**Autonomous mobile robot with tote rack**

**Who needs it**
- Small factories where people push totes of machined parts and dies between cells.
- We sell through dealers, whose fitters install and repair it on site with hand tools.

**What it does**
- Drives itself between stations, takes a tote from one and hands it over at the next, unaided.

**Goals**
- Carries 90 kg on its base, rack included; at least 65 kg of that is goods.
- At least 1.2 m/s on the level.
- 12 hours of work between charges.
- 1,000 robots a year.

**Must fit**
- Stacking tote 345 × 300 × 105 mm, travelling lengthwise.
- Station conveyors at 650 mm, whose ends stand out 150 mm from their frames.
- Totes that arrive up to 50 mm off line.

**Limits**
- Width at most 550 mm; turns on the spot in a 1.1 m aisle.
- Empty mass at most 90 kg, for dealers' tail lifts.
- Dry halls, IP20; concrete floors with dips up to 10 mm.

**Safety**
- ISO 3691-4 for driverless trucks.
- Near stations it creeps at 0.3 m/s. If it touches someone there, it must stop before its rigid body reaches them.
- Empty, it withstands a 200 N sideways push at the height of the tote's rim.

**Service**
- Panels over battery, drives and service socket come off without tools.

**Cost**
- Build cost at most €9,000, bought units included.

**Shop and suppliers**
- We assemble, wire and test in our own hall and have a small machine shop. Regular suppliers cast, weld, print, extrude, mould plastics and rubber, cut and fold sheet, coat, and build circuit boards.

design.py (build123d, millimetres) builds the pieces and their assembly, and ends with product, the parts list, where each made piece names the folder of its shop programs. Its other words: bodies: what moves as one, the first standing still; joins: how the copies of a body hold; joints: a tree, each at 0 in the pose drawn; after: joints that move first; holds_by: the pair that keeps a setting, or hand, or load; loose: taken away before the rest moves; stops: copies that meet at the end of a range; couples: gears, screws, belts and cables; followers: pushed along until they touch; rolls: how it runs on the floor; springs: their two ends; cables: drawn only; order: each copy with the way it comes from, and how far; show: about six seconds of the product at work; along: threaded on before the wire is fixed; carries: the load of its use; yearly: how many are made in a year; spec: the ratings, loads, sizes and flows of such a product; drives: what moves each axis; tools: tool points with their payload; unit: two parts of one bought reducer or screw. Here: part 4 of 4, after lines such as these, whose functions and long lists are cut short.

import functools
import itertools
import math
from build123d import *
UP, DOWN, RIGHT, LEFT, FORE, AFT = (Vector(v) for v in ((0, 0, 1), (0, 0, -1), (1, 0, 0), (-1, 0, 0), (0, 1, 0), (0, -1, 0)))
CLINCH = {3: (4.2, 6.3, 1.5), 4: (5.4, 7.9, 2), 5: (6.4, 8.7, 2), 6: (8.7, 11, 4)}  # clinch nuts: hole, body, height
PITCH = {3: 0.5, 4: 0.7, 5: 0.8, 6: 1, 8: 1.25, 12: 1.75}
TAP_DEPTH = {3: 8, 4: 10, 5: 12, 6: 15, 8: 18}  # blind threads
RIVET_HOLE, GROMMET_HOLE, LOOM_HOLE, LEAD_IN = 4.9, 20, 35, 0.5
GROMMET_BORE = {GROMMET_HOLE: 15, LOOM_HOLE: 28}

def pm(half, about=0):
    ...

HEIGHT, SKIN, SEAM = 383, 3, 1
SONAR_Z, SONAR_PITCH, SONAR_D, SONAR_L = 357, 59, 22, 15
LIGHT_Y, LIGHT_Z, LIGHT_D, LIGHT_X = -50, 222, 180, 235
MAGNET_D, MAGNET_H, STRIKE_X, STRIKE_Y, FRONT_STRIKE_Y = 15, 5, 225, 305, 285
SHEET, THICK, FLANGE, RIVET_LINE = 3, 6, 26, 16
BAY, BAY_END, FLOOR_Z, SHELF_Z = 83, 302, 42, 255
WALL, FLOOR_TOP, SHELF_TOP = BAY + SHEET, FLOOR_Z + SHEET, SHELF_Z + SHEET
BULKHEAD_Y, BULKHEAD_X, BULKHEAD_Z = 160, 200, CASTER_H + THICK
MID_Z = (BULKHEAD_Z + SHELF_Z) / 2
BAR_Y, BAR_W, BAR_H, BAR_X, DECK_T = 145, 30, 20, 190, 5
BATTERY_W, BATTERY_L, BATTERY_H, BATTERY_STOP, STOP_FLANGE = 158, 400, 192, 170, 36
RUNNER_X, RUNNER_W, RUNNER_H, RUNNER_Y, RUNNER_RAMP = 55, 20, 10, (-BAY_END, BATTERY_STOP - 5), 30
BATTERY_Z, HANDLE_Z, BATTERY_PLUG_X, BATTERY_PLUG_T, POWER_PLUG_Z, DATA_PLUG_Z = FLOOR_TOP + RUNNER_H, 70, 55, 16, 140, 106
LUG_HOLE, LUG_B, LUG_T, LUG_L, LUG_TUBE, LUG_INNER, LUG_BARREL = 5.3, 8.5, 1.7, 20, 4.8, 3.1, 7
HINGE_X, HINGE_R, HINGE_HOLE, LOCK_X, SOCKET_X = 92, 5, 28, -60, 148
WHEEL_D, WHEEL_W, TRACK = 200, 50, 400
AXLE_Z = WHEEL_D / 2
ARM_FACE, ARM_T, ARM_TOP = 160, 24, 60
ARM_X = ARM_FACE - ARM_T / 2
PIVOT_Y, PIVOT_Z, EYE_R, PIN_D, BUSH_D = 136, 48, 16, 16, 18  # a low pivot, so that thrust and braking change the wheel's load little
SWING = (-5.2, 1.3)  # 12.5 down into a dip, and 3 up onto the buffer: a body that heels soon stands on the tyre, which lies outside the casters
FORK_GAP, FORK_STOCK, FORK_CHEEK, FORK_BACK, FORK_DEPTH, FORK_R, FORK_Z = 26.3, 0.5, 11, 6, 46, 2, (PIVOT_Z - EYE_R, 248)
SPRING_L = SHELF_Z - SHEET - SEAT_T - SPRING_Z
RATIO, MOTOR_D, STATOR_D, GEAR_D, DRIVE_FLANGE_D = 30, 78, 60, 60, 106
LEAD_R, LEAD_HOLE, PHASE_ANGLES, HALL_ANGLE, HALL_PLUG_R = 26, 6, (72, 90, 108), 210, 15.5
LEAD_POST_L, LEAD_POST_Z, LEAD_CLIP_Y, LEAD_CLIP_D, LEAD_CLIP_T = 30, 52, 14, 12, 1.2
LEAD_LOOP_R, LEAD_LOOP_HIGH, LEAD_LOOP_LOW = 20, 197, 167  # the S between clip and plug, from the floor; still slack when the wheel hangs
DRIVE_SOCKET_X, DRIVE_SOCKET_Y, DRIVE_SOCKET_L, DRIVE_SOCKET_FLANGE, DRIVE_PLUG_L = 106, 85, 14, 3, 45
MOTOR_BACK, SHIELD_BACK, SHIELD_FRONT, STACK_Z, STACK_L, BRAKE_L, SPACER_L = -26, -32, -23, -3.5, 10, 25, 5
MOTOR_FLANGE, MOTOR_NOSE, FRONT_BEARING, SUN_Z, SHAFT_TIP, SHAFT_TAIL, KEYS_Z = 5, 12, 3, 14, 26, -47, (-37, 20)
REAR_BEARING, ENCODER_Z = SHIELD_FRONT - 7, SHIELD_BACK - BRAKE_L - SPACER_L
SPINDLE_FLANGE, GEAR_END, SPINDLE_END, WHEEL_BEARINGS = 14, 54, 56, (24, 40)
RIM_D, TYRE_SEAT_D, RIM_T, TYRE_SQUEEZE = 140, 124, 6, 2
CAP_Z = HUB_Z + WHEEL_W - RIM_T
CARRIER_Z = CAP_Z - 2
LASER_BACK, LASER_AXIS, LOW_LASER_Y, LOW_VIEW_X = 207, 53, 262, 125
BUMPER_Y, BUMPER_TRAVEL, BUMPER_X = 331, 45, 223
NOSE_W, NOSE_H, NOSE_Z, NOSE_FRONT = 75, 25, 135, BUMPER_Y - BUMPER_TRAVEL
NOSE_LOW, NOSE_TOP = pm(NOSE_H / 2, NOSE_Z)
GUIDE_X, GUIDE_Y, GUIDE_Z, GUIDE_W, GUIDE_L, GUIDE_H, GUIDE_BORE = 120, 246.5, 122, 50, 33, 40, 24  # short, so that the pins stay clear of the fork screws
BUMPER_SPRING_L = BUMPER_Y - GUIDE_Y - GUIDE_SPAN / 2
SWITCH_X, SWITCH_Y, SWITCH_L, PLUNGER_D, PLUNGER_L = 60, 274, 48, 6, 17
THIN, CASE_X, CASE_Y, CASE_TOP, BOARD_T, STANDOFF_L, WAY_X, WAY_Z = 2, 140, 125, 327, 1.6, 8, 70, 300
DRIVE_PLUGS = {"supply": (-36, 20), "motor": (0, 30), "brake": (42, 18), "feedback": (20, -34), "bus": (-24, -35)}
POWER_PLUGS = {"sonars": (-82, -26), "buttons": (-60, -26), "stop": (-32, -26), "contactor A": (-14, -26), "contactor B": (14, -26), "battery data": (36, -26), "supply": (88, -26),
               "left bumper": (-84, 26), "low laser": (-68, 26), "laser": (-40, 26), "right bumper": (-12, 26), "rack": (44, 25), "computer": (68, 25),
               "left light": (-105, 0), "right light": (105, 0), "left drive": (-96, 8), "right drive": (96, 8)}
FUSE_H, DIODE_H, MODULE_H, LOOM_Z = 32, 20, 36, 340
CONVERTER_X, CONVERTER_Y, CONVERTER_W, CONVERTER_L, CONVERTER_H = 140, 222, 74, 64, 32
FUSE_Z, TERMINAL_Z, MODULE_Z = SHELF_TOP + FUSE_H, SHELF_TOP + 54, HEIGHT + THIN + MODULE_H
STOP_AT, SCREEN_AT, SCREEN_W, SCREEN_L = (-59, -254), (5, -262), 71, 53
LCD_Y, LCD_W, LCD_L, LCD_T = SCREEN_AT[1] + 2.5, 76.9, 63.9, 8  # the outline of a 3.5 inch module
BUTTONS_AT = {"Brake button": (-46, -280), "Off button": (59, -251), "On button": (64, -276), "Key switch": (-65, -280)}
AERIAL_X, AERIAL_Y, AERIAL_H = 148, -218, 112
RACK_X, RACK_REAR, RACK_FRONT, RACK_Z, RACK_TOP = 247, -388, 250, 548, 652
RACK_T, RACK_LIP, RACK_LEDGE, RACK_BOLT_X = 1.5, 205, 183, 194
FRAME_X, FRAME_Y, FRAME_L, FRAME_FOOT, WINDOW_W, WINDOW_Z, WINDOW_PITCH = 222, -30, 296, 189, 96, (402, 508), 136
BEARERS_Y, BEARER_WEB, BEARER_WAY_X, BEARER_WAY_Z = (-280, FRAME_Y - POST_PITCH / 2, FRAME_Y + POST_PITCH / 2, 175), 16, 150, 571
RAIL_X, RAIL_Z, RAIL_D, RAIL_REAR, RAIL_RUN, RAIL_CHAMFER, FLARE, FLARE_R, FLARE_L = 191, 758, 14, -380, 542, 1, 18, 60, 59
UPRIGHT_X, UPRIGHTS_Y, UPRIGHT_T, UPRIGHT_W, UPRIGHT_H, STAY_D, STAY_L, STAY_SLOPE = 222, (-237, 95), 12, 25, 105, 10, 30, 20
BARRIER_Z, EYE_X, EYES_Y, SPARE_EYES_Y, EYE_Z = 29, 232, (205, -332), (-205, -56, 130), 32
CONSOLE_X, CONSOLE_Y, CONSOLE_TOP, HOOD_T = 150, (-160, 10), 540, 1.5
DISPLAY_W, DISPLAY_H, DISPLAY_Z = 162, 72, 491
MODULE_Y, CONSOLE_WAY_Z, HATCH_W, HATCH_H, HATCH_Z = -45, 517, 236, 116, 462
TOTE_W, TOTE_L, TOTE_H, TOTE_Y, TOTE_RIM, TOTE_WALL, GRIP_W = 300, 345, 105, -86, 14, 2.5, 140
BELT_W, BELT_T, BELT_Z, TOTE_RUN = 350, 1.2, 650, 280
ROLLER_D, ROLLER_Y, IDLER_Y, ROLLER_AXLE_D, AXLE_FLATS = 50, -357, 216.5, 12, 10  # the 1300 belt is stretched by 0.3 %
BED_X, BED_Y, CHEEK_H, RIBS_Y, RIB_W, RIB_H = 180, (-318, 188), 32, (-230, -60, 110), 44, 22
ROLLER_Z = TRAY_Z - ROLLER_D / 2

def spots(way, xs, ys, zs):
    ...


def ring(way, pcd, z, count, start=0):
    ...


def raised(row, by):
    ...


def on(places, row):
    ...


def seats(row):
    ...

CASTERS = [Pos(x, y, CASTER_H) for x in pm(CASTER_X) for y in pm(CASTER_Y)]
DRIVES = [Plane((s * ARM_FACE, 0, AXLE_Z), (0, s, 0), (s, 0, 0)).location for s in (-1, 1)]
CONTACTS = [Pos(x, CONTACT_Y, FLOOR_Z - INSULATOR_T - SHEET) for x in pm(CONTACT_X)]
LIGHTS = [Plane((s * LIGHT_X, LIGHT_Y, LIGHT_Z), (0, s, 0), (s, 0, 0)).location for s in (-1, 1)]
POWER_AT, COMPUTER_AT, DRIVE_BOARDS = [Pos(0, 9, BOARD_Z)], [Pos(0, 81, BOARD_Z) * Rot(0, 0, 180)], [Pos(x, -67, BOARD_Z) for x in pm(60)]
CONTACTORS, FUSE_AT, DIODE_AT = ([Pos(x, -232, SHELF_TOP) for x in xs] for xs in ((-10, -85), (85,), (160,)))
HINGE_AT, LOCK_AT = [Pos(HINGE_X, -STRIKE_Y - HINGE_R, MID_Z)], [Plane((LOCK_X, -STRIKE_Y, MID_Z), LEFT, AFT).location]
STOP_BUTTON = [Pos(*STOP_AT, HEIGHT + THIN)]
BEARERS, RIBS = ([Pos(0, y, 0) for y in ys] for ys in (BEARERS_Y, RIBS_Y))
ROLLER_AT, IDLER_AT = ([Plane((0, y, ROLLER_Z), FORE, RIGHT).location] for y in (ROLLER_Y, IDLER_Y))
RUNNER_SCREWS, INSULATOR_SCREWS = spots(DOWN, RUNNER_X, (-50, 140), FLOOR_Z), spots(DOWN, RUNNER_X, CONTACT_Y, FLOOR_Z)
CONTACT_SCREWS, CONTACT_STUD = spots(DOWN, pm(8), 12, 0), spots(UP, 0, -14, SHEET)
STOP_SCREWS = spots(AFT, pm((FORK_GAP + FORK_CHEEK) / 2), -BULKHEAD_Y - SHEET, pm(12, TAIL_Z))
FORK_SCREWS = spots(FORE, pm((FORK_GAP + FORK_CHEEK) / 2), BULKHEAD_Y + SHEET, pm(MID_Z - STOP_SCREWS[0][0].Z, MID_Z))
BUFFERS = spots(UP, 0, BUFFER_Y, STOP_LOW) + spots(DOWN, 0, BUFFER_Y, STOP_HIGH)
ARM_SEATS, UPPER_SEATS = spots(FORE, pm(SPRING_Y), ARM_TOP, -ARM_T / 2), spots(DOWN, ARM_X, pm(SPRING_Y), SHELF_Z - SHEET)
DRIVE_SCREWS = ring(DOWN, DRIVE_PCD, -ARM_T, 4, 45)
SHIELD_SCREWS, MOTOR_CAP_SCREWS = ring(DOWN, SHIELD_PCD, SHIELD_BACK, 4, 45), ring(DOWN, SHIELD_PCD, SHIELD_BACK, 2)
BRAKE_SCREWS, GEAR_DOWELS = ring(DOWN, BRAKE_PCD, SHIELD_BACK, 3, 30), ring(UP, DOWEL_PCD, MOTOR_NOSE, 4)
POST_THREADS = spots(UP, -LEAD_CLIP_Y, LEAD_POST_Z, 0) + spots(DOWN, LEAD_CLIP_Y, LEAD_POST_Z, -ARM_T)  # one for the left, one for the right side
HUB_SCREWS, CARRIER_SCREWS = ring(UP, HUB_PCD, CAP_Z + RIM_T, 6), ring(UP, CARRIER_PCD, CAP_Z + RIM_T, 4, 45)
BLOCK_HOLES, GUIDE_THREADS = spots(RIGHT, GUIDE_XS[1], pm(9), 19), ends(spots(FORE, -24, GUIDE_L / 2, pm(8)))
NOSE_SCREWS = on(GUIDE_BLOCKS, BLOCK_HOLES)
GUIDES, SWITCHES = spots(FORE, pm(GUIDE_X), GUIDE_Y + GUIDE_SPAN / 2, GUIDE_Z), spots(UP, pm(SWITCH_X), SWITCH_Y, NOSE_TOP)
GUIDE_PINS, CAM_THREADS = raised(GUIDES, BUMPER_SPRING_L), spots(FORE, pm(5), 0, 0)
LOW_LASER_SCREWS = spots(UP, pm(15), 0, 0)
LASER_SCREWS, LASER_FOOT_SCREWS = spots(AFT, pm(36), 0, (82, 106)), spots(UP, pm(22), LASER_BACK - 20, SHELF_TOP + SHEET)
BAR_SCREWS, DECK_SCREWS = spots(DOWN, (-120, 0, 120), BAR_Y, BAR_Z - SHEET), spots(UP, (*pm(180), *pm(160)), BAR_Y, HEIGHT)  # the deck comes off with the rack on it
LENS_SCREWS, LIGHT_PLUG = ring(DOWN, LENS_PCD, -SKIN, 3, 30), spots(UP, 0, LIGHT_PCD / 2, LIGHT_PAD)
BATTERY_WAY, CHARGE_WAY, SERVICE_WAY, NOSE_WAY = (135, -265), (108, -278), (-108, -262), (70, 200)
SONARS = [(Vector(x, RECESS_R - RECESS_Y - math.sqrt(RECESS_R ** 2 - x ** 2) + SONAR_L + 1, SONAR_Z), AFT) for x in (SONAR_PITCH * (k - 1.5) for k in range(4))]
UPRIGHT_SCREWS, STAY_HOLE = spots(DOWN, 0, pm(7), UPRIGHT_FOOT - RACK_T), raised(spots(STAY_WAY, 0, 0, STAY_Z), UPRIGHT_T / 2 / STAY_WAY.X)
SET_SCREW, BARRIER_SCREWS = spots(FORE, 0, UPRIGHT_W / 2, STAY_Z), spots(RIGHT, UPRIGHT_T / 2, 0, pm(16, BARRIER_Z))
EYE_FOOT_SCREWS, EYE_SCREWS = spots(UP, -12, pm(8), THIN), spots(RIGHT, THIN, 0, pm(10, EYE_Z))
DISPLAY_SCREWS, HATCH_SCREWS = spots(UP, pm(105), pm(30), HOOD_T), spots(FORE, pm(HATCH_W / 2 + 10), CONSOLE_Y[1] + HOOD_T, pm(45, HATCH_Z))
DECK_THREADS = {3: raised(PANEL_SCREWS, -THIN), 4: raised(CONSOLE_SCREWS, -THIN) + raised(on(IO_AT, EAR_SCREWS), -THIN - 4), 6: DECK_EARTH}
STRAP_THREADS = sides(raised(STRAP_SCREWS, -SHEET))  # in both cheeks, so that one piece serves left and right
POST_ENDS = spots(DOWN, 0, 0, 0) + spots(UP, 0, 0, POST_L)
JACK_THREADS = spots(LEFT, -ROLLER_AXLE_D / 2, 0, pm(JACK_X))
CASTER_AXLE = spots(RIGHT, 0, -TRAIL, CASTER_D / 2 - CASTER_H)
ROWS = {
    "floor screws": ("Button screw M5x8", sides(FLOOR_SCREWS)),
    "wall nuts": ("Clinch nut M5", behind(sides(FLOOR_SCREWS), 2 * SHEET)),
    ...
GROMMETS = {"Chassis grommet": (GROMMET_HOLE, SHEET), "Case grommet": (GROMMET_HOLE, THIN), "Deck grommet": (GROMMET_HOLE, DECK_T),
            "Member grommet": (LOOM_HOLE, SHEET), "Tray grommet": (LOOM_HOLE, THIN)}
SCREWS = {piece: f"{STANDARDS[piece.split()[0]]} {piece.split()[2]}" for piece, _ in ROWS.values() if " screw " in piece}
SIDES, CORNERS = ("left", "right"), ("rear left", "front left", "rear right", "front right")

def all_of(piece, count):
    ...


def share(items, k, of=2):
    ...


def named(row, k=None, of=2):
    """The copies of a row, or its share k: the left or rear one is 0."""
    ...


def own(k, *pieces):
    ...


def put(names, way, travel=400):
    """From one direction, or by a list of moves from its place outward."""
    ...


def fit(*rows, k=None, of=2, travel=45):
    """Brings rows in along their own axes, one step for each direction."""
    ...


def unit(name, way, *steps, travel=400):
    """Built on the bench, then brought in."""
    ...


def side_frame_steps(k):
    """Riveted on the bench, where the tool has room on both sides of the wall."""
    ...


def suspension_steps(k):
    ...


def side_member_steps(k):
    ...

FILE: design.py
def bumper_steps():
    return [*unit("nose", FORE, put("Nose bar-1", UP), *(put(own(k, "Bumper switch", "Switch plunger"), UP, 60) for k in (0, 1)), put("Low laser-1", DOWN, 30), *fit("low laser screws"), travel=120),
            *(step for k in (0, 1) for step in unit(f"{SIDES[k]} guide", FORE, put(own(k, "Guide block"), UP), put(own(k, "Front guide"), FORE, 30), put(own(k, "Rear guide"), AFT, 30),
                                                    *fit("guide screws", k=k), travel=120)),
            *fit("nose screws", travel=80),
            *unit("bumper", FORE, put("Bumper bar-1", UP), put(named("bumper pins") + all_of("Switch cam", 2), AFT, 30), *fit("bumper pin screws", "cam screws"), put("Bumper cover-1", FORE, 150),
                  *fit("cover screws"), put(named("bumper springs"), AFT, 120), travel=150),
            put(named("bumper clips"), seats(ROWS["bumper clips"][1])[0].x_axis.direction * -1, 20)]


def conveyor_steps():
    """The endless belt slips over the bed from the side, with the idler set back. The jack screws then tension and track it from the rack's open front, and their nuts lock them."""
    return unit(
        "conveyor", UP,
        put("Tray floor-1", UP), *fit("cheek nuts"), *(step for k in range(len(RIBS)) for step in unit(f"bed rib {k + 1}", DOWN, put(own(k, "Bed rib"), UP), *fit("tray nuts", k=k, of=len(RIBS)))),
        *fit("tray screws"), put(all_of("Jack block", 2), UP, 40), *fit("jack block screws"), put(["Roller motor-1", "Roller tube-1"], AFT, 60), *fit("roller nuts"),
        *unit("idler roller", FORE, put("Idler roller-1", UP), put("Idler axle-1", RIGHT, 420), travel=60), put("Belt-1", RIGHT, 420),
        *fit("jack screws", "jack nuts", travel=45))


def joined(how, *pairs):
    return [[name, host, how] for names, host in pairs for name in names]


def each_to(how, names, hosts):
    return [[name, host, how] for name, host in zip(names, hosts, strict=True)]


# Cables
def cable(d, colour, *corners, bend=5):
    """Straight runs between corners (x, y, z) or (x, y, z, body), joined by bends of up to `bend` diameters' radius."""
    points, bodies = [Vector(c[:3]) for c in corners], [(*c, "chassis")[3] for c in corners]
    legs = [b - a for a, b in zip(points, points[1:])]
    ways = [leg.normalized() for leg in legs]
    turns = [0, *(math.tan(math.radians(a.get_angle(b)) / 2) for a, b in zip(ways, ways[1:])), 0]
    through = [[bodies[0], points[0], ways[0]]]
    for k in (k for k in range(1, len(legs)) if turns[k] > 0.02):
        radius = min(bend * d, *((legs[i].length - 1) / (turns[i] + turns[i + 1]) for i in (k - 1, k)))
        through += [[bodies[k], points[k] + ways[i] * (s * radius * turns[k]), ways[i]] for i, s in ((k - 1, -1), (k, 1))]
    return {"d": d, "finish": f"{colour} rubber", "through": through + [[bodies[-1], points[-1], ways[-1]]]}


def lane(k, count=10, r=9):
    """Places side by side in a grommet, clip or plug."""
    return r * math.cos(2 * math.pi * k / count), r * math.sin(2 * math.pi * k / count)


def plug(at, xy, over, height=BOARD_T, shift=0):
    """Comes down onto a board's plug from the level `over`."""
    p = (at * Pos(xy[0] + shift, xy[1], height)).position
    return [(p.X, p.Y, over), tuple(p)]


def power_plug(name, over=WAY_Z, shift=0):
    return plug(POWER_AT[0], POWER_PLUGS[name], over, shift=shift)


def computer_plug(k, over=WAY_Z + 8, shift=0):
    return plug(COMPUTER_AT[0], (19 * (k - 1.5), 26), over, BOARD_T + 12, shift)


def rear_way(side, k, overhead=True):
    """Through the rear cross member into the controller; side is -1, 0 or 1."""
    u, v = lane(k)
    return [(side * WAY_X + u, -206, LOOM_Z)][:overhead] + [(side * WAY_X + u, -183, WAY_Z + v), (side * WAY_X + u, -104, WAY_Z + v)]


def front_way(side, k):
    """Through the front cross member, from the grommet below or from the laser."""
    u, v = lane(k)
    return [(side * WAY_X + u, y, WAY_Z + v) for y in (NOSE_WAY[1] if side else BULKHEAD_Y + 10, 100)]


def riser(xy, k, *zs):
    """Up through a grommet in the shelf."""
    u, v = lane(k, 3, 3.6)
    return [(xy[0] + u, xy[1] + v, z) for z in zs]


def drive_cables(k):
    """Five leads run from the motor through the arm's clip to the drive's plug, and on from its socket to the board."""
    s, arm, board = 2 * k - 1, f"{SIDES[k]} arm", DRIVE_BOARDS[k]
    winding, encoder, clip = STACK_Z - STACK_L - 7, ENCODER_Z + 1.8, -ARM_T - LEAD_POST_L - LEAD_CLIP_T - LEAD_CLIP_D / 2
    at = lambda *p: (*(DRIVES[k] * Pos(*p)).position, arm)
    polar = lambda r, angle, z: at(*ring(UP, 2 * r, z, 1, angle)[0][0])
    leads = [*((4, "orange", 1 - n, [polar(LEAD_R, angle, z) for z in (winding, clip + 3)], "motor", 300, 5.7 * (n - 1)) for n, angle in enumerate(PHASE_ANGLES)),
             (2.5, "black", 2, [at(4, y, clip + 5) for y in pm(3.3, LEAD_R)], "brake", 286, 0), (3.5, "grey", 3, [at(0, y, encoder) for y in pm(5, LEAD_R)], "feedback", 314, 0)]
    cables = []
    for d, colour, n, start, socket, over, shift in leads:
        u, v = lane(n, 5, 3.6)
        x, y = s * (DRIVE_SOCKET_X + u), DRIVE_SOCKET_Y + s * v
        cables += [cable(d, colour, *start, at(v, LEAD_POST_Z - 6, clip + u), at(v, LEAD_LOOP_HIGH - AXLE_Z, clip + u), (x, y, LEAD_LOOP_LOW),
                         (x, y, SHELF_Z - DRIVE_SOCKET_FLANGE - DRIVE_PLUG_L), bend=LEAD_LOOP_R / d),
                   cable(d, colour, (x, y, SHELF_Z + DRIVE_SOCKET_L), (x, y, over), *plug(board, DRIVE_PLUGS[socket], over, shift=shift))]
    return [*cables, cable(2.5, "grey", polar(LEAD_R, HALL_ANGLE, winding), polar(LEAD_R, HALL_ANGLE, encoder), polar(HALL_PLUG_R + 2, HALL_ANGLE, encoder)),
            cable(4, "red", (0, -232 + 2 * s, TERMINAL_Z), (0, -232 + 2 * s, LOOM_Z), *rear_way(1, 5 - 4 * k), *plug(board, DRIVE_PLUGS["supply"], WAY_Z, shift=3.6)),
            cable(4, "black", (94 + 3 * s, -228, FUSE_Z), (94 + 3 * s, -228, LOOM_Z), *rear_way(1, 4 - 4 * k), *plug(board, DRIVE_PLUGS["supply"], WAY_Z + 5, shift=-3.6)),
            cable(5, "grey", *power_plug(f"{SIDES[k]} drive", 292)[::-1], *plug(board, DRIVE_PLUGS["bus"], 292))]


def to_module(s, y, n, x=197):
    """From beside the bed, through the bearers and round a post, to port n."""
    end, (high, low) = math.copysign(1, y), (z - 6 * (n - 1.5) for z in (BEARER_WAY_Z, CONSOLE_WAY_Z))
    return [(s * x, y, high), (s * BEARER_WAY_X, y, high), (s * BEARER_WAY_X, FRAME_Y + end * 150, high), (s * 192, FRAME_Y + end * 105, low), (s * 192, MODULE_Y, low),
            (s * 7 * n, MODULE_Y, low), (s * 7 * n, MODULE_Y, MODULE_Z)]


def side_cables(k):
    s, eye, light, (lug, _) = 2 * k - 1, (EYES_Y[k], RACK_TOP + EYE_Z - 12), on(LIGHTS, LIGHT_PLUG)[k][0], on(CONTACTS, CONTACT_STUD)[k]
    low, aft, x, nose = lug.Z + LUG_TUBE / 2, 2.5 * s - 305, CHARGE_WAY[0] - 3 * s, (s * NOSE_WAY[0], NOSE_WAY[1])
    charge = [(94, -238, 328), (94, -238, FUSE_Z)], [(160, -244, 308), (160, -244, SHELF_TOP + DIODE_H)]  # to the return bar; to the diode
    return [cable(3.5, "white", tuple(light), (s * 205, LIGHT_Y, light.Z), (s * 205, 40, light.Z), (s * 170, 40, WAY_Z), (s * 170, LIGHT_Y + 4, WAY_Z),  # slack, to unplug the skin
                  (s * 120, LIGHT_Y + 4, WAY_Z), *power_plug(f"{SIDES[k]} light")),
            cable(2.5, "black", (s * AERIAL_X, AERIAL_Y, HEIGHT - 14), (s * AERIAL_X, AERIAL_Y, LOOM_Z + 6), *rear_way(s, 2), *computer_plug(3 - 3 * k, 316, 4)),
            cable(2.5, "black", (s * 145, 144, 308), (s * WAY_X, 144, WAY_Z), (s * WAY_X, 100, WAY_Z), *computer_plug(3 - 3 * k, WAY_Z, -4)),
            cable(3.5, "yellow", (s * SWITCH_X, SWITCH_Y, NOSE_TOP - SWITCH_L), (s * SWITCH_X, SWITCH_Y, 78), *riser(nose, 1, 78, 270), *front_way(s, 3),
                  *power_plug(f"{SIDES[k]} bumper", WAY_Z - 4)),
            cable(4, "black", (lug.X, lug.Y + LUG_B / 2 - LUG_L, low), (lug.X, aft, low), (x, aft, low), (x, -297, 85), (x, -297, 130), (x, CHARGE_WAY[1], 190),  # under the floor
                  (x, CHARGE_WAY[1], charge[k][0][2]), *charge[k]),
            cable(3, "black", (s * (EYE_X - 24), *eye), (s * 197, *eye), *to_module(s, eye[0], 1))]


def converter_cables(k):
    """One pole: from the fuse block round the cross members' ends to the converter, and from there to the power board."""
    colour, z, (inner, outer), way = ("red", "black")[k], SHELF_TOP + 14 + 5 * k, pm(CONVERTER_W / 2, CONVERTER_X), front_way(1, 9 - 9 * k)
    return [cable(3.5, colour, (92, -207, z), (92, -192, z), (208, -192, z), (208, CONVERTER_Y - 18, z), (outer, CONVERTER_Y - 18, z)),
            cable(3.5, colour, (inner, CONVERTER_Y + 18, z), (way[0][0], CONVERTER_Y + 18, z), *way, *power_plug("supply", way[0][2], 5 * k - 2.5))]


def battery_lead(k, z, top):
    """From the pack's plug out through the wall's window; unplugged, it hangs outside the bay."""
    y = BATTERY_STOP - BATTERY_L - BATTERY_PLUG_T / 2
    return [(BATTERY_PLUG_X, y, BATTERY_Z + z), (WALL + 20, y, BATTERY_Z + z), *riser(BATTERY_WAY, k, BATTERY_Z + z + 25, top)]


def panel_cable(d, xy, length, way, end):
    return cable(d, "grey", (*xy, HEIGHT + THIN - length), (*xy, LOOM_Z), *way, *end)


def thread(d, a, b, male=False, pitch=None):
    return {"male": male, "d": d, "pitch": pitch or PITCH[d], "from": a, "to": b}


def threads(m, row, depth, skip=0, pitch=None):
    return [thread(m, p - way * skip, p - way * (skip + depth), pitch=pitch) for p, way in row]


def stud(d, z0, z1, pitch=None):
    return [thread(d, (0, 0, z0), (0, 0, z1), True, pitch)]


def made(material, finish, *names, **more):
    return {name: {"folder": name.lower().replace(" ", "_"), "material": material, "finish": finish, **more} for name in names}


def bought(what, material, finish, grams, **more):
    return {"bought": what, "material": material, "finish": finish, "grams": grams, **more}


SHEET_ALLOY, BAR_ALLOY, STEEL, STAINLESS, SHELL, ACETAL = "aluminium 5052-H32", "aluminium 6061-T6", "mild steel S235", "stainless steel 304", "PC-ABS V0", "acetal (POM)"
CHASSIS_PAINT, WHITE = "#2a2a2c paint", "#f1efea plastic"
SIDE_MEMBERS, SIDE_SKINS = ("Left side member-1", "Right side member-1"), ("Left skin-1", "Right skin-1")
MOTOR = "frameless brushless motor 60 x 10, bore 33, 24 V 200 W, 0.5 N m, 1.4 N m peak, Hall sensors"
GEARS, BRAKE = "two-stage planetary gearbox set 60, 30:1, 40 N m, piloted flange output", "spring-applied brake 0.5 N m, 24 V 7 W, bore 6, 46 x 25"
CASTER, WHEEL_BEARING = "swivel castor 75 x 41, trail 20, crowned conductive tread, M12 stem, 60 kg", "ball bearing 6814-2RS, 70 x 90 x 10"
HINGE, LATCH = "butt hinge 80 x 80 x 3, steel", "quarter-turn wing latch 16 x 16, cam 30, with detent"
STOP, SWITCH = "emergency stop button 16 mm, 29 mm head, twist release, 2 NC", "ball-plunger limit switch M12 x 1, 2 NC, 24 V 2 A, opens at 1 of 6 mm travel"
LASER = "safety laser scanner 270 degrees, 24 V 6 W, 102 x 105 x 152, fields switched by two encoder inputs, contactor monitoring"
TOUCH, ROLLER = "touch screen terminal 24 V 4 W, 162 x 72", "motor roller 50 x 360, crowned and lagged, 24 V 50 W, 108:1, 5.5 N m, 13 N m peak, with driver and brake"

product = {
    "name": "Autonomous mobile robot with tote rack",
    "yearly": 1000,
    "pieces": {
        **made(SHEET_ALLOY, CHASSIS_PAINT, "Bay floor", "Bay wall", "Bulkhead", "Battery stop", "Shelf", "Cross member", "Battery door", "Operator panel"),
        **made(SHEET_ALLOY, "aluminium", "Controller tray", "Controller lid", "Tray bearer", "Tray floor", "Bed rib", "Front tie", "Tote stop", "Console base", "Console hood", "Console cover"),
        **made(SHEET_ALLOY, "#6f6d70 paint", "Deck", threads=[t for m, row in DECK_THREADS.items() for t in threads(m, row, DECK_T)]),
        **made(STEEL, "zinc steel", "Caster seat", "Outrigger", "Skirt bracket", "Skin bracket", "Door post", "Spring bracket", "Laser bracket", "Bumper bar"),
        **made(STEEL, "zinc steel", "Stop bracket", threads=threads(6, raised(STOP_SCREWS, -SHEET) + BUFFERS, THICK)),
        **made(BAR_ALLOY, "aluminium", "Load bar", threads=threads(6, BAR_SCREWS, BAR_H, SHEET) + threads(6, DECK_SCREWS, BAR_H, DECK_T)),
        **made(BAR_ALLOY, "aluminium", "Nose bar", threads=threads(6, NOSE_SCREWS, TAP_DEPTH[6], GUIDE_W + SHEET) + threads(12, SWITCHES, NOSE_H, pitch=1)),
        **made(BAR_ALLOY, "aluminium", "Guide block", threads=threads(4, GUIDE_THREADS, TAP_DEPTH[4])),
        **made(BAR_ALLOY, "aluminium", "Pivot bracket", threads=threads(6, FORK_SCREWS, TAP_DEPTH[6], SHEET) + threads(5, STRAP_THREADS, FORK_CHEEK)),
        **made(BAR_ALLOY, "aluminium", "Swing arm", threads=threads(5, ARM_SEATS, TAP_DEPTH[5]) + threads(4, POST_THREADS, TAP_DEPTH[4])),
        **made(BAR_ALLOY, "aluminium", "Motor housing", threads=threads(3, SHIELD_SCREWS, TAP_DEPTH[3], MOTOR_BACK - SHIELD_BACK)),
        **made(BAR_ALLOY, "aluminium", "Wheel hub", threads=threads(5, HUB_SCREWS, TAP_DEPTH[5], RIM_T)),
        **made(BAR_ALLOY, "aluminium", "Hub cap", "Bearing spacer", "Magnet holder", "Post foot"),
        **made("steel C45", "steel", "End shield", threads=threads(3, BRAKE_SCREWS, SHIELD_FRONT - SHIELD_BACK) + threads(3, MOTOR_CAP_SCREWS, MOTOR_BACK - SHIELD_BACK)),
        **made("steel C45", "steel", "Spindle", threads=threads(6, DRIVE_SCREWS, SPINDLE_FLANGE - MOTOR_FLANGE, ARM_T + MOTOR_FLANGE)),
        **made("steel C45", "steel", "Rotor shaft", "Pivot pin"),
        **made("steel C45", "nickel", "Bumper pin", threads=threads(6, spots(UP, 0, 0, 0), TAP_DEPTH[6])),
        **made("spring steel", "blackened steel", "Suspension spring", "Bumper spring"),
        **made(ACETAL, "white plastic", "Battery runner", threads=threads(4, RUNNER_SCREWS + INSULATOR_SCREWS, RUNNER_H, SHEET)),
        **made(ACETAL, "white plastic", "Switch cam", threads=threads(4, CAM_THREADS, TAP_DEPTH[4])),
        **made(ACETAL, "black plastic", "Spring seat", "Contact insulator", "Front guide", "Rear guide"),
        **made("copper", "nickel", "Charging contact"),
        **made("FR4", "green plastic", "Power board", "Drive board", "Encoder board", "Light board"),
        **made(SHELL, WHITE, "Rear skin", "Door skin", "Service cover", "Front skin", "Bumper cover"),
        **made(SHELL, "#b4b3ae plastic", "Left skin", "Right skin"),
        **made(SHELL, "black plastic", "Skirt", "Front skirt", "Motor cap"),
        **made("PC", "#dfe2f5 plastic", "Light lens"),

        **made(STAINLESS, "stainless steel", "Rack frame", "Left side member", "Right side member", "End plate", "Guide rail", "Rail plug", "Rail stay", "Sensor bracket", "Jack block"),
        **made(BAR_ALLOY, "aluminium", "Rack post", threads=threads(8, POST_ENDS, TAP_DEPTH[8])),
        **made("stainless steel 303", "stainless steel", "Idler axle", threads=threads(5, JACK_THREADS, ROLLER_AXLE_D)),
        **made(BAR_ALLOY, "aluminium", "Rail upright", threads=threads(5, UPRIGHT_SCREWS, TAP_DEPTH[5], RACK_T) + threads(5, SET_SCREW, 8)),
        "Battery": bought("LiFePO4 battery pack 25.6 V 72 Ah with management board, protection and thermistor", "ABS", "dark grey plastic", 19000),
        "Hinge fixed leaf": bought(HINGE, "zinc steel", "zinc steel", 95),
        "Hinge moving leaf": bought(HINGE, "zinc steel", "zinc steel", 80),
        "Latch barrel": bought(LATCH, "zinc", "chrome", 12, threads=stud(16, 0, -16, 1)),
        "Latch wing": bought(LATCH, "zinc", "chrome", 20),
        "Latch cam": bought(LATCH, "zinc steel", "zinc steel", 8),
        "Caster head": bought(CASTER, "zinc steel", "zinc steel", 100, threads=stud(12, 0, 22)),
        "Caster fork": bought(CASTER, "zinc steel", "zinc steel", 240),
        "Caster wheel": bought(CASTER, "rubber", "dark grey rubber", 170),
        "Bumper clip": {"bought": "DIN6799 8"},
        "Pivot bush": bought("flanged composite bush 16 x 18 x 12, flange 24", "mild steel strip with sintered bronze and PTFE lining", "tin-plated steel", 6.3),
        "Rubber buffer": bought("rubber buffer 20 x 15, one M6 stud", "rubber", "black rubber", 12, threads=stud(6, 0, -10)),
        "Motor stator": bought(MOTOR, "laminated silicon steel", "copper", 140),
        "Motor rotor": bought(MOTOR, "steel ring with neodymium magnets", "nickel", 54),
        "Motor bearing inner": {"bought": "BEARING 608"},
        "Motor bearing outer": {"bought": "BEARING 608"},
        "Lead bush": bought("nylon cable bush 6 x 5.2 x 9", "PA6", "white plastic", 0.1),
        "Lead post": bought("steel hexagon pillar M4 x 30, stud 8", "zinc steel", "zinc steel", 10, threads=stud(4, 0, -8) + threads(4, spots(UP, 0, 0, LEAD_POST_L), 8)),
        "Lead clip": bought("nylon cable clamp, loop 12, band 10 x 1.2, M4", "PA6", "black plastic", 1),
        "Gear dowel": {"bought": "ISO2338 3x10"},
        "Carrier dowel": {"bought": "ISO2338 5x12"},
        "Drive socket": bought("keyed M23 hybrid panel socket, 3 poles of 35 A and 13 of 2 A", "zinc", "nickel", 40,
                               threads=stud(20, 0, -DRIVE_SOCKET_L, 1) + stud(23, DRIVE_SOCKET_FLANGE, DRIVE_SOCKET_FLANGE + 12, 1)),
        "Drive plug": bought("keyed M23 hybrid cable plug, 3 poles of 35 A and 13 of 2 A", "zinc", "nickel", 75, threads=[thread(23, (0, 0, 0), (0, 0, 13), pitch=1)]),
        "Contact stud": {"bought": "STUD M5x12"},
        "Ring lug": bought("bare ring terminal 4 mm2, M5", "copper, tinned", "tin", 1.5),
        "Spring washer M5": bought("spring lock washer M5, DIN 127 B, 5.1 x 9.2 x 1.2", "zinc steel", "zinc steel", 0.4),
        "Shaft key": bought("parallel key DIN 6885 A 2 x 2 x 8", "steel C45", "steel", 0.3),
        "Brake disc": bought(BRAKE, "steel", "blackened steel", 13),
        "Brake body": bought(BRAKE, STEEL, "zinc steel", 177),
        "Encoder magnet": bought("diametrically magnetised encoder magnet 6 x 2.5, N35H", "neodymium", "nickel", 0.5),
        "Sun gear": bought(GEARS, "hardened steel", "steel", 11),
        "Ring gear": bought(GEARS, "hardened steel", "blackened steel", 295),
        "Planet carrier": bought(GEARS, "hardened steel", "steel", 400, threads=threads(6, CARRIER_SCREWS, 10, CAP_Z + RIM_T - CARRIER_Z)),
        "Wheel bearing inner": bought(WHEEL_BEARING, "bearing steel 100Cr6", "steel", 55),
        "Wheel bearing outer": bought(WHEEL_BEARING, "bearing steel 100Cr6", "steel", 85),
        "Lip seal": bought("radial shaft seal 75 x 90 x 8, NBR", "rubber NBR", "black rubber", 25),
        "Spindle circlip": bought("shaft circlip DIN 471 70 x 2.5, groove 67 x 2.65", "spring steel", "blackened steel", 22, flexible=True),
        "Tyre": bought("foam-filled non-marking tyre 200 x 50 with flat tread, bore 120", "rubber", "grey rubber", 950),
        "Bumper switch": bought(SWITCH, "brass", "nickel", 30, threads=stud(12, 0, -SWITCH_L, 1)),
        "Switch plunger": bought(SWITCH, "stainless steel", "stainless steel", 4),
        "Safety laser": bought(LASER, "aluminium", "yellow paint", 1000, threads=threads(5, LASER_SCREWS, 9)),
        "Laser window": bought(LASER, "PC", "black plastic", 200),
        "Low laser": bought("laser scanner 4 m with CAN, 24 V 4 W, 60 x 60 x 86", "aluminium", "black plastic", 250, threads=threads(4, LOW_LASER_SCREWS, 8)),
        "Computer": bought("Pico-ITX computer 12 V 12 W with heat sink, radio, gyroscope and sound", "FR4", "dark green plastic", 250),
        "Contactor": bought("DC contactor 100 A, coil 24 V 3 W, with auxiliary NO and mirror NC contact", "PA6", "black plastic", 200),
        "Fuse block": bought("fuse block 32 V with 40 A, 30 A and 20 A fuses and return bar", "PA6", "black plastic", 120),
        "Charging diode": bought("ideal diode module 60 V 40 A, potted", "aluminium", "black plastic", 60),
        "Converter": bought("buck-boost DC converter, 18 to 36 V in, 24 V 15 A out within 2 %, potted", "aluminium", "aluminium", 330),
        "Speaker": bought("voice speaker, 2 inch, square flange, 8 ohm, 5 W", "zinc steel", "black paint", 106),
        "Service socket": bought("M12 x 1 Ethernet panel socket", "brass", "nickel", 15, threads=stud(12, 0, -18, 1)),
        "Operator screen": bought("3.5 inch colour display module 320 x 240, 76.9 x 63.9, 5 V 1 W, with cover glass", "glass", "#6f6f98 plastic", 45),
        "Stop button body": bought(STOP, "PA6", "yellow plastic", 11, threads=stud(16, 0, -10, 1)),
        "Stop button head": bought(STOP, "PA6", "red plastic", 6),
        **{name: bought(f"{kind} push button M12 x 1, 24 V {amps} A, {colour}", "aluminium", f"{colour} paint", 8, threads=stud(12, 0, -18, 1))
           for name, (kind, amps, colour) in zip(BUTTONS_AT, (("momentary", 2, "yellow"), ("piezo", 1, "red"), ("piezo", 1, "grey")))},
        "Key switch": bought("miniature key switch M12 x 1, 24 V 1 A", "zinc", "black paint", 15, threads=stud(12, 0, -18, 1)),
        "Aerial": bought("Wi-Fi whip aerial 2.4 and 5 GHz, M6 stud", "TPE", "black plastic", 20, threads=stud(6, 0, -14)),
        "Sonar": bought("ultrasonic transducer module 22 mm with plug, 40 kHz, 5 V 0.1 W", "ABS", "black plastic", 12),
        "Skin magnet": {"bought": "MAGNET 15x5"},
        "Light barrier": bought("retro-reflective photoelectric sensor 24 V 0.5 W", "ABS", "black plastic", 40, threads=threads(3, BARRIER_SCREWS, 6, UPRIGHT_T)),
        "Barrier reflector": bought("framed prism plate 22 x 50 x 8 with two M3 inserts", "ABS", "black plastic", 10, threads=threads(3, BARRIER_SCREWS, 6, UPRIGHT_T)),
        "Photo eye": bought("diffuse photoelectric sensor 24 V 0.5 W", "ABS", "dark grey plastic", 15, threads=threads(3, EYE_SCREWS, 8, THIN)),
        "Input module": bought("CAN input and output module, 8 inputs, a motor roller port and a serial port, 24 V 2 W", "ABS", "grey plastic", 120),
        "Touch screen": bought(TOUCH, "ABS", "black plastic", 380, threads=threads(3, DISPLAY_SCREWS, 8, HOOD_T)),
        "Touch glass": bought(TOUCH, "glass", "#dbe6ff plastic", 20),
        "Roller motor": bought(ROLLER, "steel", "zinc steel", 1300, threads=[t for s in (-1, 1) for t in stud(12, s * BED_X, s * (BED_X + 14))]),
        "Roller tube": bought(ROLLER, "zinc steel", "black rubber", 750),
        "Idler roller": bought("conveyor roller 50 x 360, crowned, ball bearings of bore 12", "zinc steel", "zinc steel", 750),
        "Belt": bought("endless antistatic conveyor belt 350 x 1.2 x 1300, polyurethane on polyester fabric", "TPU", "#39459a plastic", 620, flexible=True),
        "Tote": bought("stacking tote 345 x 300 x 105", "PP", "#4556c8 plastic", 680, prop=True),
        **{name: bought(f"push-in cable grommet EPDM, hole {hole}, bore {GROMMET_BORE[hole]}, panel {t}", "rubber", "black rubber", 2 if hole == GROMMET_HOLE else 5)
           for name, (hole, t) in GROMMETS.items()},
        "Blind rivet": bought("blind rivet 4.8 x 12, dome, aluminium, grip 6 to 8", "aluminium", "aluminium", 1.4, set=True),
        "Long blind rivet": bought("blind rivet 4.8 x 14, dome, aluminium, grip 8 to 10", "aluminium", "aluminium", 1.6, set=True),
        **{f"Clinch nut M{m}": {"bought": f"CLINCH M{m}"} for m in CLINCH},
        **{f"Nut M{m}": {"bought": f"ISO4032 M{m}"} for m in (3, 5, 6, 8)},
        **{f"Panel nut M{m}": bought(f"panel nut M{m} x 1", "brass", "nickel", grams, threads=[thread(m, (0, 0, 0), (0, 0, 3), pitch=1)]) for m, grams in ((12, 1.4), (16, 2.8), (20, 4.6))},
        "Lock nut M12": {"bought": "ISO7040 M12"},
        "Thin nut M12": {"bought": "ISO4035 M12"},
        "Washer M8": {"bought": "ISO7089 M8", "finish": "blackened steel"},
        "Standoff": {"bought": "STANDOFF M3x8"},
        "Encoder spacer": bought("aluminium round spacer M3 x 5, plain, outside 6", "aluminium", "aluminium", 0.3),
        # Screws and plain nuts in metal get threadlocker, which is not listed as a join
        **{name: {"bought": standard, "finish": "blackened steel" if name.startswith("Cap") else "stainless steel"} for name, standard in SCREWS.items()},
    },
    "bodies": {
        "chassis": ["Bay floor-1"],
        **{f"{side} arm": own(k, "Swing arm", "Motor housing", "Motor stator", "End shield", "Lead clip", "Brake body", "Encoder board", "Motor cap", "Ring gear", "Spindle", "Bearing spacer", "Spindle circlip")
           + [name for piece in ("Motor bearing outer", "Wheel bearing inner") for name in share(all_of(piece, 4), k)]
           + [name for row in ("pivot pins", "lower seats", "lower seat screws", "drive screws", "shield screws", "spacers", "brake screws", "motor cap screws",
                               "gear dowels", "lead bushes", "lead posts", "lead clip screws") for name in named(row, k)]
           for k, side in enumerate(SIDES)},
        **{f"{side} wheel": own(k, "Wheel hub", "Tyre", "Hub cap", "Planet carrier", "Lip seal") + share(all_of("Wheel bearing outer", 4), k) + named("hub screws", k) + named("carrier screws", k)
           + named("carrier dowels", k) for k, side in enumerate(SIDES)},
        **{f"{side} rotor": own(k, "Rotor shaft", "Motor rotor", "Sun gear", "Brake disc", "Magnet holder", "Encoder magnet") + share(all_of("Motor bearing inner", 4), k) + share(all_of("Shaft key", 4), k)
           for k, side in enumerate(SIDES)},
        **{f"{corner} fork": own(k, "Caster fork") for k, corner in enumerate(CORNERS)},
        **{f"{corner} caster": own(k, "Caster wheel") for k, corner in enumerate(CORNERS)},
        "bumper": ["Bumper bar-1", "Bumper cover-1", *all_of("Switch cam", 2),
                   *(name for row in ("bumper pins", "bumper clips", "bumper pin screws", "cam screws", "cover screws") for name in named(row))],
        **{f"{side} plunger": own(k, "Switch plunger") for k, side in enumerate(SIDES)},
        "door skin": ["Door skin-1", *named("door magnets")],
        "battery door": ["Battery door-1", "Hinge moving leaf-1", "Latch barrel-1", *named("lock nut"), *named("door buffer"), *named("buffer nut"), *named("hinge rivets", 0)],
        "latch": ["Latch wing-1", "Latch cam-1"],
        "stop button": ["Stop button head-1"],
        "belt roller": ["Roller tube-1"],
        "idler": ["Idler roller-1"],
        "tote": ["Tote-1"],
    },
    "joints": [
        # Below 0 a wheel drops into a dip; on a level floor it stays at 0
        *({"name": f"{side} suspension", "type": "hinge", "on": "chassis", "moves": f"{side} arm", "at": [x, PIVOT_Y, PIVOT_Z], "axis": LEFT, "range": SWING}
          for side, x in zip(SIDES, pm(ARM_X))),
        *({"name": f"{side} {part}", "type": "hinge", "on": f"{side} arm", "moves": f"{side} {part}", "at": [x, 0, AXLE_Z], "axis": LEFT}
          for part, half in (("wheel", TRACK / 2), ("rotor", ARM_X)) for side, x in zip(SIDES, pm(half))),
        *({"name": f"{corner} swivel", "type": "hinge", "on": "chassis", "moves": f"{corner} fork", "at": at.position, "axis": UP} for corner, at in zip(CORNERS, CASTERS)),
        *({"name": f"{corner} caster", "type": "hinge", "on": f"{corner} fork", "moves": f"{corner} caster", "at": p, "axis": LEFT} for corner, (p, _) in zip(CORNERS, on(CASTERS, CASTER_AXLE))),
        # Hit at a corner, the bumper yaws about the far pin's clip
        {"name": "bumper", "type": "slide", "on": "chassis", "moves": "bumper", "at": [GUIDE_X, GUIDE_Y, GUIDE_Z], "axis": AFT, "range": [0, BUMPER_TRAVEL]},
        *({"name": f"{side} plunger", "type": "slide", "on": "chassis", "moves": f"{side} plunger", "at": p, "axis": DOWN, "range": [0, 6]} for side, (p, _) in zip(SIDES, SWITCHES)),
        # Four magnets hold the door skin to two skin brackets and the door posts; it comes off before the door opens
        {"name": "door skin", "type": "slide", "on": "chassis", "moves": "door skin", "at": [0, -STRIKE_Y, MID_Z], "axis": AFT, "range": [0, 300], "loose": True},
        # Shut, the door is held by the latch's cam in the left wall's slot; only open is it left to the hand
        {"name": "battery door", "type": "hinge", "on": "chassis", "moves": "battery door", "at": HINGE_AT[0].position, "axis": UP, "range": [0, 100], "after": {"latch": 90}, "holds_by": "hand"},
        {"name": "latch", "type": "hinge", "on": "battery door", "moves": "latch", "at": LOCK_AT[0].position, "axis": FORE, "range": [0, 90], "holds_by": ["Latch barrel-1", "Latch wing-1"]},
        # The stop button's head is also twisted, to release it
        {"name": "stop button", "type": "slide", "on": "chassis", "moves": "stop button", "at": STOP_BUTTON[0].position, "axis": DOWN, "range": [0, 4],
         "holds_by": ["Stop button body-1", "Stop button head-1"]},
        *({"name": name, "type": "hinge", "on": "chassis", "moves": name, "at": at[0].position, "axis": LEFT} for name, at in (("belt roller", ROLLER_AT), ("idler", IDLER_AT))),
        # The tote lies on the belt, which carries it on to a station's conveyor; under way the braked belt holds it by friction
        {"name": "tote", "type": "slide", "on": "chassis", "moves": "tote", "at": [0, TOTE_Y, BELT_Z], "axis": FORE, "range": [0, TOTE_RUN], "loose": True},
    ],
    "stops": [
        *({"joint": f"{side} suspension", "at": at, "between": [*own(k, "Swing arm"), buffer]} for k, side in enumerate(SIDES) for at, buffer in zip(SWING, named("buffers", k))),
        {"joint": "bumper", "at": 0, "between": ["Bumper clip-1", "Rear guide-1"]},
        {"joint": "bumper", "at": BUMPER_TRAVEL, "between": ["Bumper pin-1", "Front guide-1"]},
        {"joint": "battery door", "at": 0, "between": ["Battery door-1", "Bay wall-1"]},
    ],
    "couples": [*({"follows": f"{side} rotor", "drive": f"{side} wheel", "ratio": RATIO, "between": own(k, "Sun gear", "Planet carrier"), "unit": True} for k, side in enumerate(SIDES)),
                {"follows": "idler", "drive": "belt roller", "between": ["Idler roller-1", "Roller tube-1"], "belt": "Belt-1"}],
    "followers": [{"joint": f"{side} plunger", "between": own(k, "Switch plunger", "Switch cam"), "toward": -1} for k, side in enumerate(SIDES)],
    "drives": [*({"joint": f"{side} wheel", "by": own(k, "Motor stator", "Motor rotor"), "rated": 14, "peak": 39, "speed": 774, "brake": True} for k, side in enumerate(SIDES)),
               {"joint": "belt roller", "by": ["Roller motor-1", "Roller tube-1"], "rated": 5.5, "peak": 13, "speed": 390, "brake": True}],
    "tools": [{"on": "Tray floor-1", "at": [0, TOTE_Y, BELT_Z], "payload_kg": 73}],  # 90 kg less the rack
    # The robot also curves and turns on the spot, by running its wheels at different speeds
    "rolls": {"along": FORE, "wheels": [*([f"{side} wheel", *own(k, "Tyre")] for k, side in enumerate(SIDES)), *([f"{corner} caster", *own(k, "Caster wheel")] for k, corner in enumerate(CORNERS))]},
    "springs": [
        *({"copy": name, "from": [f"{SIDES[k // 2]} arm", p], "to": ["chassis", p + way * SPRING_L]} for k, (name, (p, way)) in enumerate(zip(named("springs"), ROWS["springs"][1]))),
        *({"copy": name, "from": ["chassis", p], "to": ["bumper", p + way * BUMPER_SPRING_L]} for name, (p, way) in zip(named("bumper springs"), ROWS["bumper springs"][1])),
    ],
    # Rails
    #   battery, 25.6 V, 62 A peak: two 6 mm2 leads to the fuse block
    #   charging, 18 A, 30 A fuse: a 4 mm2 pair from the two contacts, through a diode that leaves them dead off the dock
    #   motor bus, 25.6 V, 40 A fuse: through both contactors in series, then a 4 mm2 pair and an XT60 plug to each drive board (11 A, 31 A peak);
    #     each board precharges its capacitors before the contactors close, and its chopper holds the bus under 31 V
    #   logic, 24 V within 2 % from 22 to 29.2 V of battery, 11.3 A peak: a 20 A fuse, the converter, and a 2.5 mm2 pair and an XT30 plug to the power board (15 A fuse);
    #     its main switch feeds all relay and contactor coils, lasers, brakes, rack and the drive boards' logic, each branch by a fuse of 1.1 A or less, and makes 12 V 2 A and 5 V 2 A
    #   armed, 24 V, 1 A fuse: from the logic rail through both stop relays, to the precharge
    #   belt, 24 V, 10 A blade fuse: from the logic rail through two transistors that the stop relays switch, by four 1 mm2 cores to the motor roller (3.4 A, 8 A peak)
    # Loads
    #   each wheel motor: its drive board's bridge, by three orange 4 mm2 wires; brake: its own output, by the black cable, fed through both contactors or by the brake button
    #   Hall sensors: a short lead to the encoder board; from there, with the encoder, the grey cable to the feedback plug
    #   stop button (2 NC) and bumper switches (2 NC each): two channels, each with a self-holding guided relay that drops one contactor;
    #     only the On button resets them, and only while both relays and both contactors are proved open
    #   safety laser: each of its outputs works a guided relay in one contactor's coil circuit, and it watches these relays and the contactors;
    #     both wheels' encoders reach it by its yellow cable, and it picks its field by their speed and direction
    #   lights, sonars, panel buttons, key: power board; safety laser's data, screen, speakers, aerials, service socket: computer
    #   computer, drive boards, battery, low laser and the rack's module share a CAN bus, a star with both terminators on the power board; all have crystals
    #   motor roller, light barrier, touch screen: the rack's module, fed from the power board through the deck
    # Cables end in lugs or keyed plugs, are tied into looms and have service loops; most of these are not drawn
    "cables": [
        *(cable(5, colour, *battery_lead(k, z, 320), (x, -248, 320), (x, -248, FUSE_Z)) for k, colour, z, x in zip((1, 2), ("red", "black"), pm(8, POWER_PLUG_Z), (74, 94))),
        cable(5, "red", (74, -236, FUSE_Z), (74, -236, 350), (-95, -232, 350), (-95, -232, TERMINAL_Z)),
        cable(5, "red", (-75, -232, TERMINAL_Z), (-75, -232, 331), (-20, -232, 331), (-20, -232, TERMINAL_Z)),
        cable(4, "red", (160, -220, SHELF_TOP + DIODE_H), (160, -220, 318), (84, -220, 318), (84, -220, FUSE_Z)),
        *(one for k in (0, 1) for one in converter_cables(k)),
        *(cable(4, "grey", (at.position.X, -212, 290), *rear_way(side, 7, False), *power_plug(f"contactor {channel}", 292)) for at, side, channel in zip(CONTACTORS, (0, -1), "BA")),
        cable(3.5, "grey", *battery_lead(0, DATA_PLUG_Z, LOOM_Z + 5), *rear_way(1, 3), *power_plug("battery data", 308)),
        cable(3.5, "blue", (-SOCKET_X, 18 - STRIKE_Y, MID_Z), (-SOCKET_X, SERVICE_WAY[1], MID_Z), (*SERVICE_WAY, 215), (*SERVICE_WAY, LOOM_Z + 5), *rear_way(-1, 4), *computer_plug(2, 312, 4)),
        *(cable(2.5, "black", (p.X, p.Y + 6, SONAR_Z), (p.X, -302, SONAR_Z), (p.X, -285, LOOM_Z), *rear_way(0, n), *power_plug("sonars", 303, 3 * (k - 1.5)))
          for k, ((p, _), n) in enumerate(zip(SONARS, (5, 6, 9, 0)))),
        panel_cable(4, STOP_AT, 28, rear_way(-1, 1), power_plug("stop", 311)),
        panel_cable(4, SCREEN_AT, THIN + LCD_T, rear_way(-1, 0), computer_plug(1, 318, -4)),
        *(panel_cable(2.5, xy, 18, rear_way(0, k), power_plug("buttons", 315, shift)) for xy, k, shift in zip(BUTTONS_AT.values(), (3, 1, 2, 4), (2, -2, -6, 6))),
        cable(5, "yellow", (-4, LASER_BACK - 22, WAY_Z), *front_way(0, 5), *power_plug("laser", 304)),
        cable(4, "blue", (4, LASER_BACK - 22, WAY_Z), *front_way(0, 0), *computer_plug(1, WAY_Z, 3)),
        cable(4, "black", (0, LOW_LASER_Y - 29, 102.5), (0, 215, 102.5), *riser((-NOSE_WAY[0], NOSE_WAY[1]), 0, 102.5, 270), *front_way(-1, 0), *power_plug("low laser")),
        cable(3.5, "grey", *power_plug("computer", 296)[::-1], *computer_plug(2, 296, -3)),
        cable(7, "grey", *power_plug("rack", 306)[::-1], (100, LIGHT_Y - 3, WAY_Z), (185, LIGHT_Y - 3, WAY_Z), (185, LIGHT_Y - 3, 350), (0, -90, 350), (0, -90, 460), (0, -30, 460), (0, -30, MODULE_Z)),
        cable(4, "grey", (12, -65, MODULE_Z), (12, -65, DISPLAY_Z), (12, CONSOLE_Y[0] + HOOD_T + 30, DISPLAY_Z)),
        cable(3, "black", (-198, UPRIGHTS_Y[0], RACK_TOP + BARRIER_Z - 25), *to_module(-1, UPRIGHTS_Y[0], 2, 198)),
        cable(5, "black", (BED_X + 14, ROLLER_Y, ROLLER_Z), (UPRIGHT_X, ROLLER_Y, ROLLER_Z), *to_module(1, ROLLER_Y, 2, UPRIGHT_X)),
        *(one for k in (0, 1) for one in drive_cables(k) + side_cables(k)),
    ],
    "joins": [
        *joined("press", (named("floor nuts"), "Bay floor-1"), (named("shelf nuts") + named("laser nuts"), "Shelf-1"), (named("standoffs") + named("lid nuts"), "Controller tray-1"),
                (named("speaker nuts"), "Cross member-2"), (named("deck nuts"), "Deck-1"), (named("hood nuts"), "Console base-1"), (named("hatch nuts"), "Console hood-1"),
                (named("outrigger nuts"), "Outrigger-1"), (named("cheek nuts"), "Tray floor-1"),
                *((named(row, k, len(places)), f"{host}-{k + 1}") for row, host, places in (("bed nuts", "Tray bearer", BEARERS), ("tray nuts", "Bed rib", RIBS)) for k in range(len(places))),
                *((named(row, k), f"{host}-{k + 1}") for k in (0, 1) for row, host in
                  (("wall nuts", "Bay wall"), ("strap nuts", "Skirt bracket"), ("upper seat nuts", "Spring bracket"), ("frame nuts", "Rack frame"), ("contact studs", "Charging contact"),
                   ("pivot bushes", "Pivot bracket"), ("pivot pins", "Swing arm"), ("carrier dowels", "Planet carrier"))),
                *((named(row, k), SIDE_MEMBERS[k]) for k in (0, 1) for row in ("ledge nuts", "eye nuts", "spare nuts", "tote stop nuts")),
                *((share(all_of(piece, 4), k), f"{host}-{k + 1}") for k in (0, 1) for piece, host in (("Motor bearing inner", "Rotor shaft"), ("Wheel bearing outer", "Wheel hub")))),
        # A key drives the sun gear, and glue only keeps it on; the tyre is stretched over the hub and clamped by the hub cap
        *([*own(k, a, b), how] for k in (0, 1) for a, b, how in (
            ("Motor stator", "Motor housing", "glue"), ("Motor rotor", "Rotor shaft", "glue"), ("Magnet holder", "Rotor shaft", "glue"), ("Encoder magnet", "Magnet holder", "glue"),
            ("Sun gear", "Rotor shaft", "glue"), ("Lip seal", "Wheel hub", "press"), ("Tyre", "Wheel hub", "press"))),
        *joined("glue", (named("front magnets"), "Front skin-1"), (named("rear magnets") + all_of("Sonar", 4), "Rear skin-1"), (named("door magnets"), "Door skin-1"),
                (named("service magnets"), "Service cover-1"), (["Operator screen-1"], "Operator panel-1"), *((named("side magnets", k), SIDE_SKINS[k]) for k in (0, 1)),
                *((named("lead bushes", k), f"End shield-{k + 1}") for k in (0, 1))),
        # Retaining compound, with activator; it cures with ring gear and spindle in place, so that all four dowels bear
        *joined("glue", *((named("gear dowels", k), f"Motor housing-{k + 1}") for k in (0, 1))),
        *each_to("magnet", named("side magnets"), [host for k in (0, 1) for host in share(all_of("Skin bracket", 4), k) + ["Outrigger-1", *own(k, "Skirt bracket")]]),
        *each_to("magnet", named("front magnets"), [f"Skin bracket-{n}" for n in (5, 5, 6, 6)]),
        *each_to("magnet", named("rear magnets") + named("service magnets"), ["Skin bracket-7", "Skin bracket-9", *all_of("Door post", 2), "Skin bracket-7", "Door post-1"]),
        *joined("weld", *((named("stays", k) + named("rail plugs", k), f"Guide rail-{k + 1}") for k in (0, 1))),  # TIG
        *(["Battery-1", runner, "rests"] for runner in all_of("Battery runner", 2)),  # and is shut in by walls, stop and door
    ],
    "order": [  # each cable is laid and plugged before the lid, deck, skin or conveyor over it goes on
        put("Bay floor-1", UP), *fit("floor nuts"), put(all_of("Battery runner", 2), UP, 100), *fit("runner screws"),
        *unit("charging contacts", DOWN, put(all_of("Charging contact", 2), UP), put(named("contact studs"), DOWN, 30), put(all_of("Ring lug", 2), UP, 30), *fit("lug washers", "lug nuts"),
              put("Contact insulator-1", UP, 30), *fit("contact screws", "contact nuts"), travel=60), *fit("insulator screws"),
        *side_frame_steps(0), *side_frame_steps(1), *fit("floor screws"), put("Battery stop-1", FORE, 150), *fit("battery stop rivets"),
        *suspension_steps(0), *suspension_steps(1), *unit("outrigger", DOWN, put("Outrigger-1", UP), *fit("outrigger nuts"), travel=100), *fit("outrigger rivets"),
        *(put(own(k, "Caster head", "Caster fork", "Caster wheel"), DOWN, 130) for k in range(4)), *fit("caster nuts", "service socket", "socket nut"),
        *bumper_steps(),
        *unit("shelf", UP, put("Shelf-1", UP), *fit("shelf nuts", "laser nuts", "shelf grommets", "drive sockets", "drive socket nuts"), put(all_of("Skin bracket", 9), UP, 30),
              *fit("bracket rivets")),
        *fit("spring shelf rivets"), *fit("drive plugs", travel=250),
        *(step for k in (0, 1) for step in unit(f"cross member {k + 1}", UP, put(own(k, "Cross member"), UP), put(own(k, "Load bar"), UP, 30), *fit("bar screws", "member grommets", k=k))),
        *fit("shelf rivets", "speaker nuts"), put(all_of("Speaker", 2), FORE, 60), *fit("speaker screws"),
        *unit("controller", UP, put("Controller tray-1", UP), put(named("standoffs"), DOWN, 20), *fit("tray grommets", "loom grommets"),
              *(put(named("lid nuts", k), [DOWN * 10, inward * 40, UP * 60]) for k, inward in enumerate((RIGHT, LEFT))),
              put(["Power board-1", *all_of("Drive board", 2), "Computer-1"], UP, 100), *fit("board screws")),
        put([*all_of("Contactor", 2), "Fuse block-1", "Charging diode-1", "Converter-1"], UP), *fit("shelf screws"),
        put("Controller lid-1", UP), *fit("lid screws"),
        *unit("safety laser", UP, put("Laser bracket-1", UP), put(["Safety laser-1", "Laser window-1"], FORE, 60), *fit("laser screws")), *fit("laser foot screws"),
        *unit("deck", UP, put("Deck-1", UP), *fit("deck nuts", "deck grommet", "deck earth screw", "aerials", "aerial nuts", "post feet", "posts", "post foot screws"),
              *unit("operator panel", UP, put("Operator panel-1", UP), put("Operator screen-1", DOWN, 40), put(own(0, *BUTTONS_AT), UP, 40),
                    put(["Stop button body-1", "Stop button head-1"], UP, 40), *fit("button nuts", "stop button nut"), travel=220), *fit("panel screws")),
        *fit("deck screws"), put("Battery-1", AFT, 500),
        *unit("battery door", [RIGHT * 7.5, AFT * 100], put("Battery door-1", UP), put(["Hinge fixed leaf-1", "Hinge moving leaf-1"], AFT, 30), *fit("hinge rivets", k=0),
              put(["Latch barrel-1", "Latch wing-1"], AFT, 40), *fit("lock nut"), put("Latch cam-1", FORE, 20), *fit("door buffer", "buffer nut")),
        *fit("hinge rivets", k=1), put(["Skirt-1", "Front skirt-1"], DOWN, 60), *fit("skirt end screws", "skirt side screws"),
        *(step for k, out in enumerate((LEFT, RIGHT)) for step in unit(
            f"{SIDES[k]} skin", out, put(SIDE_SKINS[k], UP), put(named("side magnets", k), -out, 30), put(own(k, "Light board"), out, 30), *fit("light screws", k=k),
            put(own(k, "Light lens"), out, 30), *fit("lens screws", k=k), travel=100)),
        *unit("front skin", FORE, put("Front skin-1", UP), put(named("front magnets"), AFT, 90), travel=150),
        *unit("rear skin", AFT, put("Rear skin-1", UP), put(named("rear magnets") + all_of("Sonar", 4), FORE, 120), travel=150),
        *unit("service cover", AFT, put("Service cover-1", UP), put(named("service magnets"), FORE, 30), travel=100),
        *unit("door skin", AFT, put("Door skin-1", UP), put(named("door magnets"), FORE, 30), travel=100),
        *unit("console base", UP, put("Console base-1", UP), *fit("hood nuts", "console grommets")), *fit("console screws"), put("Input module-1", UP), *fit("module screws"),
        *unit("console hood", UP, put("Console hood-1", UP), *fit("hatch nuts"), put(["Touch screen-1", "Touch glass-1"], FORE, 60), *fit("display screws")), *fit("hood screws"),
        put("Console cover-1", FORE, 20), *fit("hatch screws"),
        *(step for k in (0, 1) for step in unit(f"{SIDES[k]} rack frame", UP, put(own(k, "Rack frame"), UP), *fit("frame nuts", k=k))), *fit("frame screws", travel=200),
        *side_member_steps(0), *side_member_steps(1),
        put("End plate-1", AFT, 40), put("Front tie-1", FORE, 40), *fit("plate washers", "plate screws"),
        *(put(named("plate nuts", k, 4), [way * 15, inward * 60]) for k, (inward, way) in enumerate(itertools.product((RIGHT, LEFT), (FORE, AFT)))),
        *(step for k in range(4) for step in unit(f"tray bearer {k + 1}", UP, put(own(k, "Tray bearer"), UP), *fit("bed nuts", k=k, of=4))),
        *fit("bearer screws", "post head screws", "bearer grommets"), *conveyor_steps(), *fit("bed screws", travel=80), put("Tote stop-1", UP), *fit("tote stop screws"),
        put("Light barrier-1", RIGHT, 60), put("Barrier reflector-1", LEFT, 60), *fit("barrier screws"),
        *(step for k, (_, outward) in enumerate(ROWS["stays"][1][::2]) for step in unit(f"{SIDES[k]} rail", -outward, put(own(k, "Guide rail"), UP), *fit("stays", "rail plugs", k=k), travel=40)),
        *fit("set screws"), put("Tote-1", UP, 200),
    ],
    "show": [
        {"move": {"roll": 350, **{f"{side} suspension": SWING[1] for side in SIDES}}, "seconds": 1, "steady": True},
        {"move": {"roll": 700, **{f"{side} suspension": 0 for side in SIDES}}, "seconds": 1, "steady": True},
        {"move": {"tote": TOTE_RUN, "belt roller": math.degrees(2 * TOTE_RUN / (ROLLER_D + BELT_T))}, "seconds": 1.7, "steady": True},
        {"move": {"tote": 0, "belt roller": 0, **{f"{corner} swivel": 180 for corner in CORNERS}}, "seconds": 1.7, "steady": True},
        {"move": {"roll": 0}, "seconds": 1.5},
    ],
    "carries": [{"on": ["Tray floor-1"], "newtons": 720}],
    "spec": {"grams": 80000, "volts": 25.6, "ip": 20,
             "loads": [{"on": "Guide rail-2", "newtons": 200, "way": RIGHT, "at": [RAIL_X, TOTE_Y, RAIL_Z]}]},  # a hand, or the full tote in a turn
}
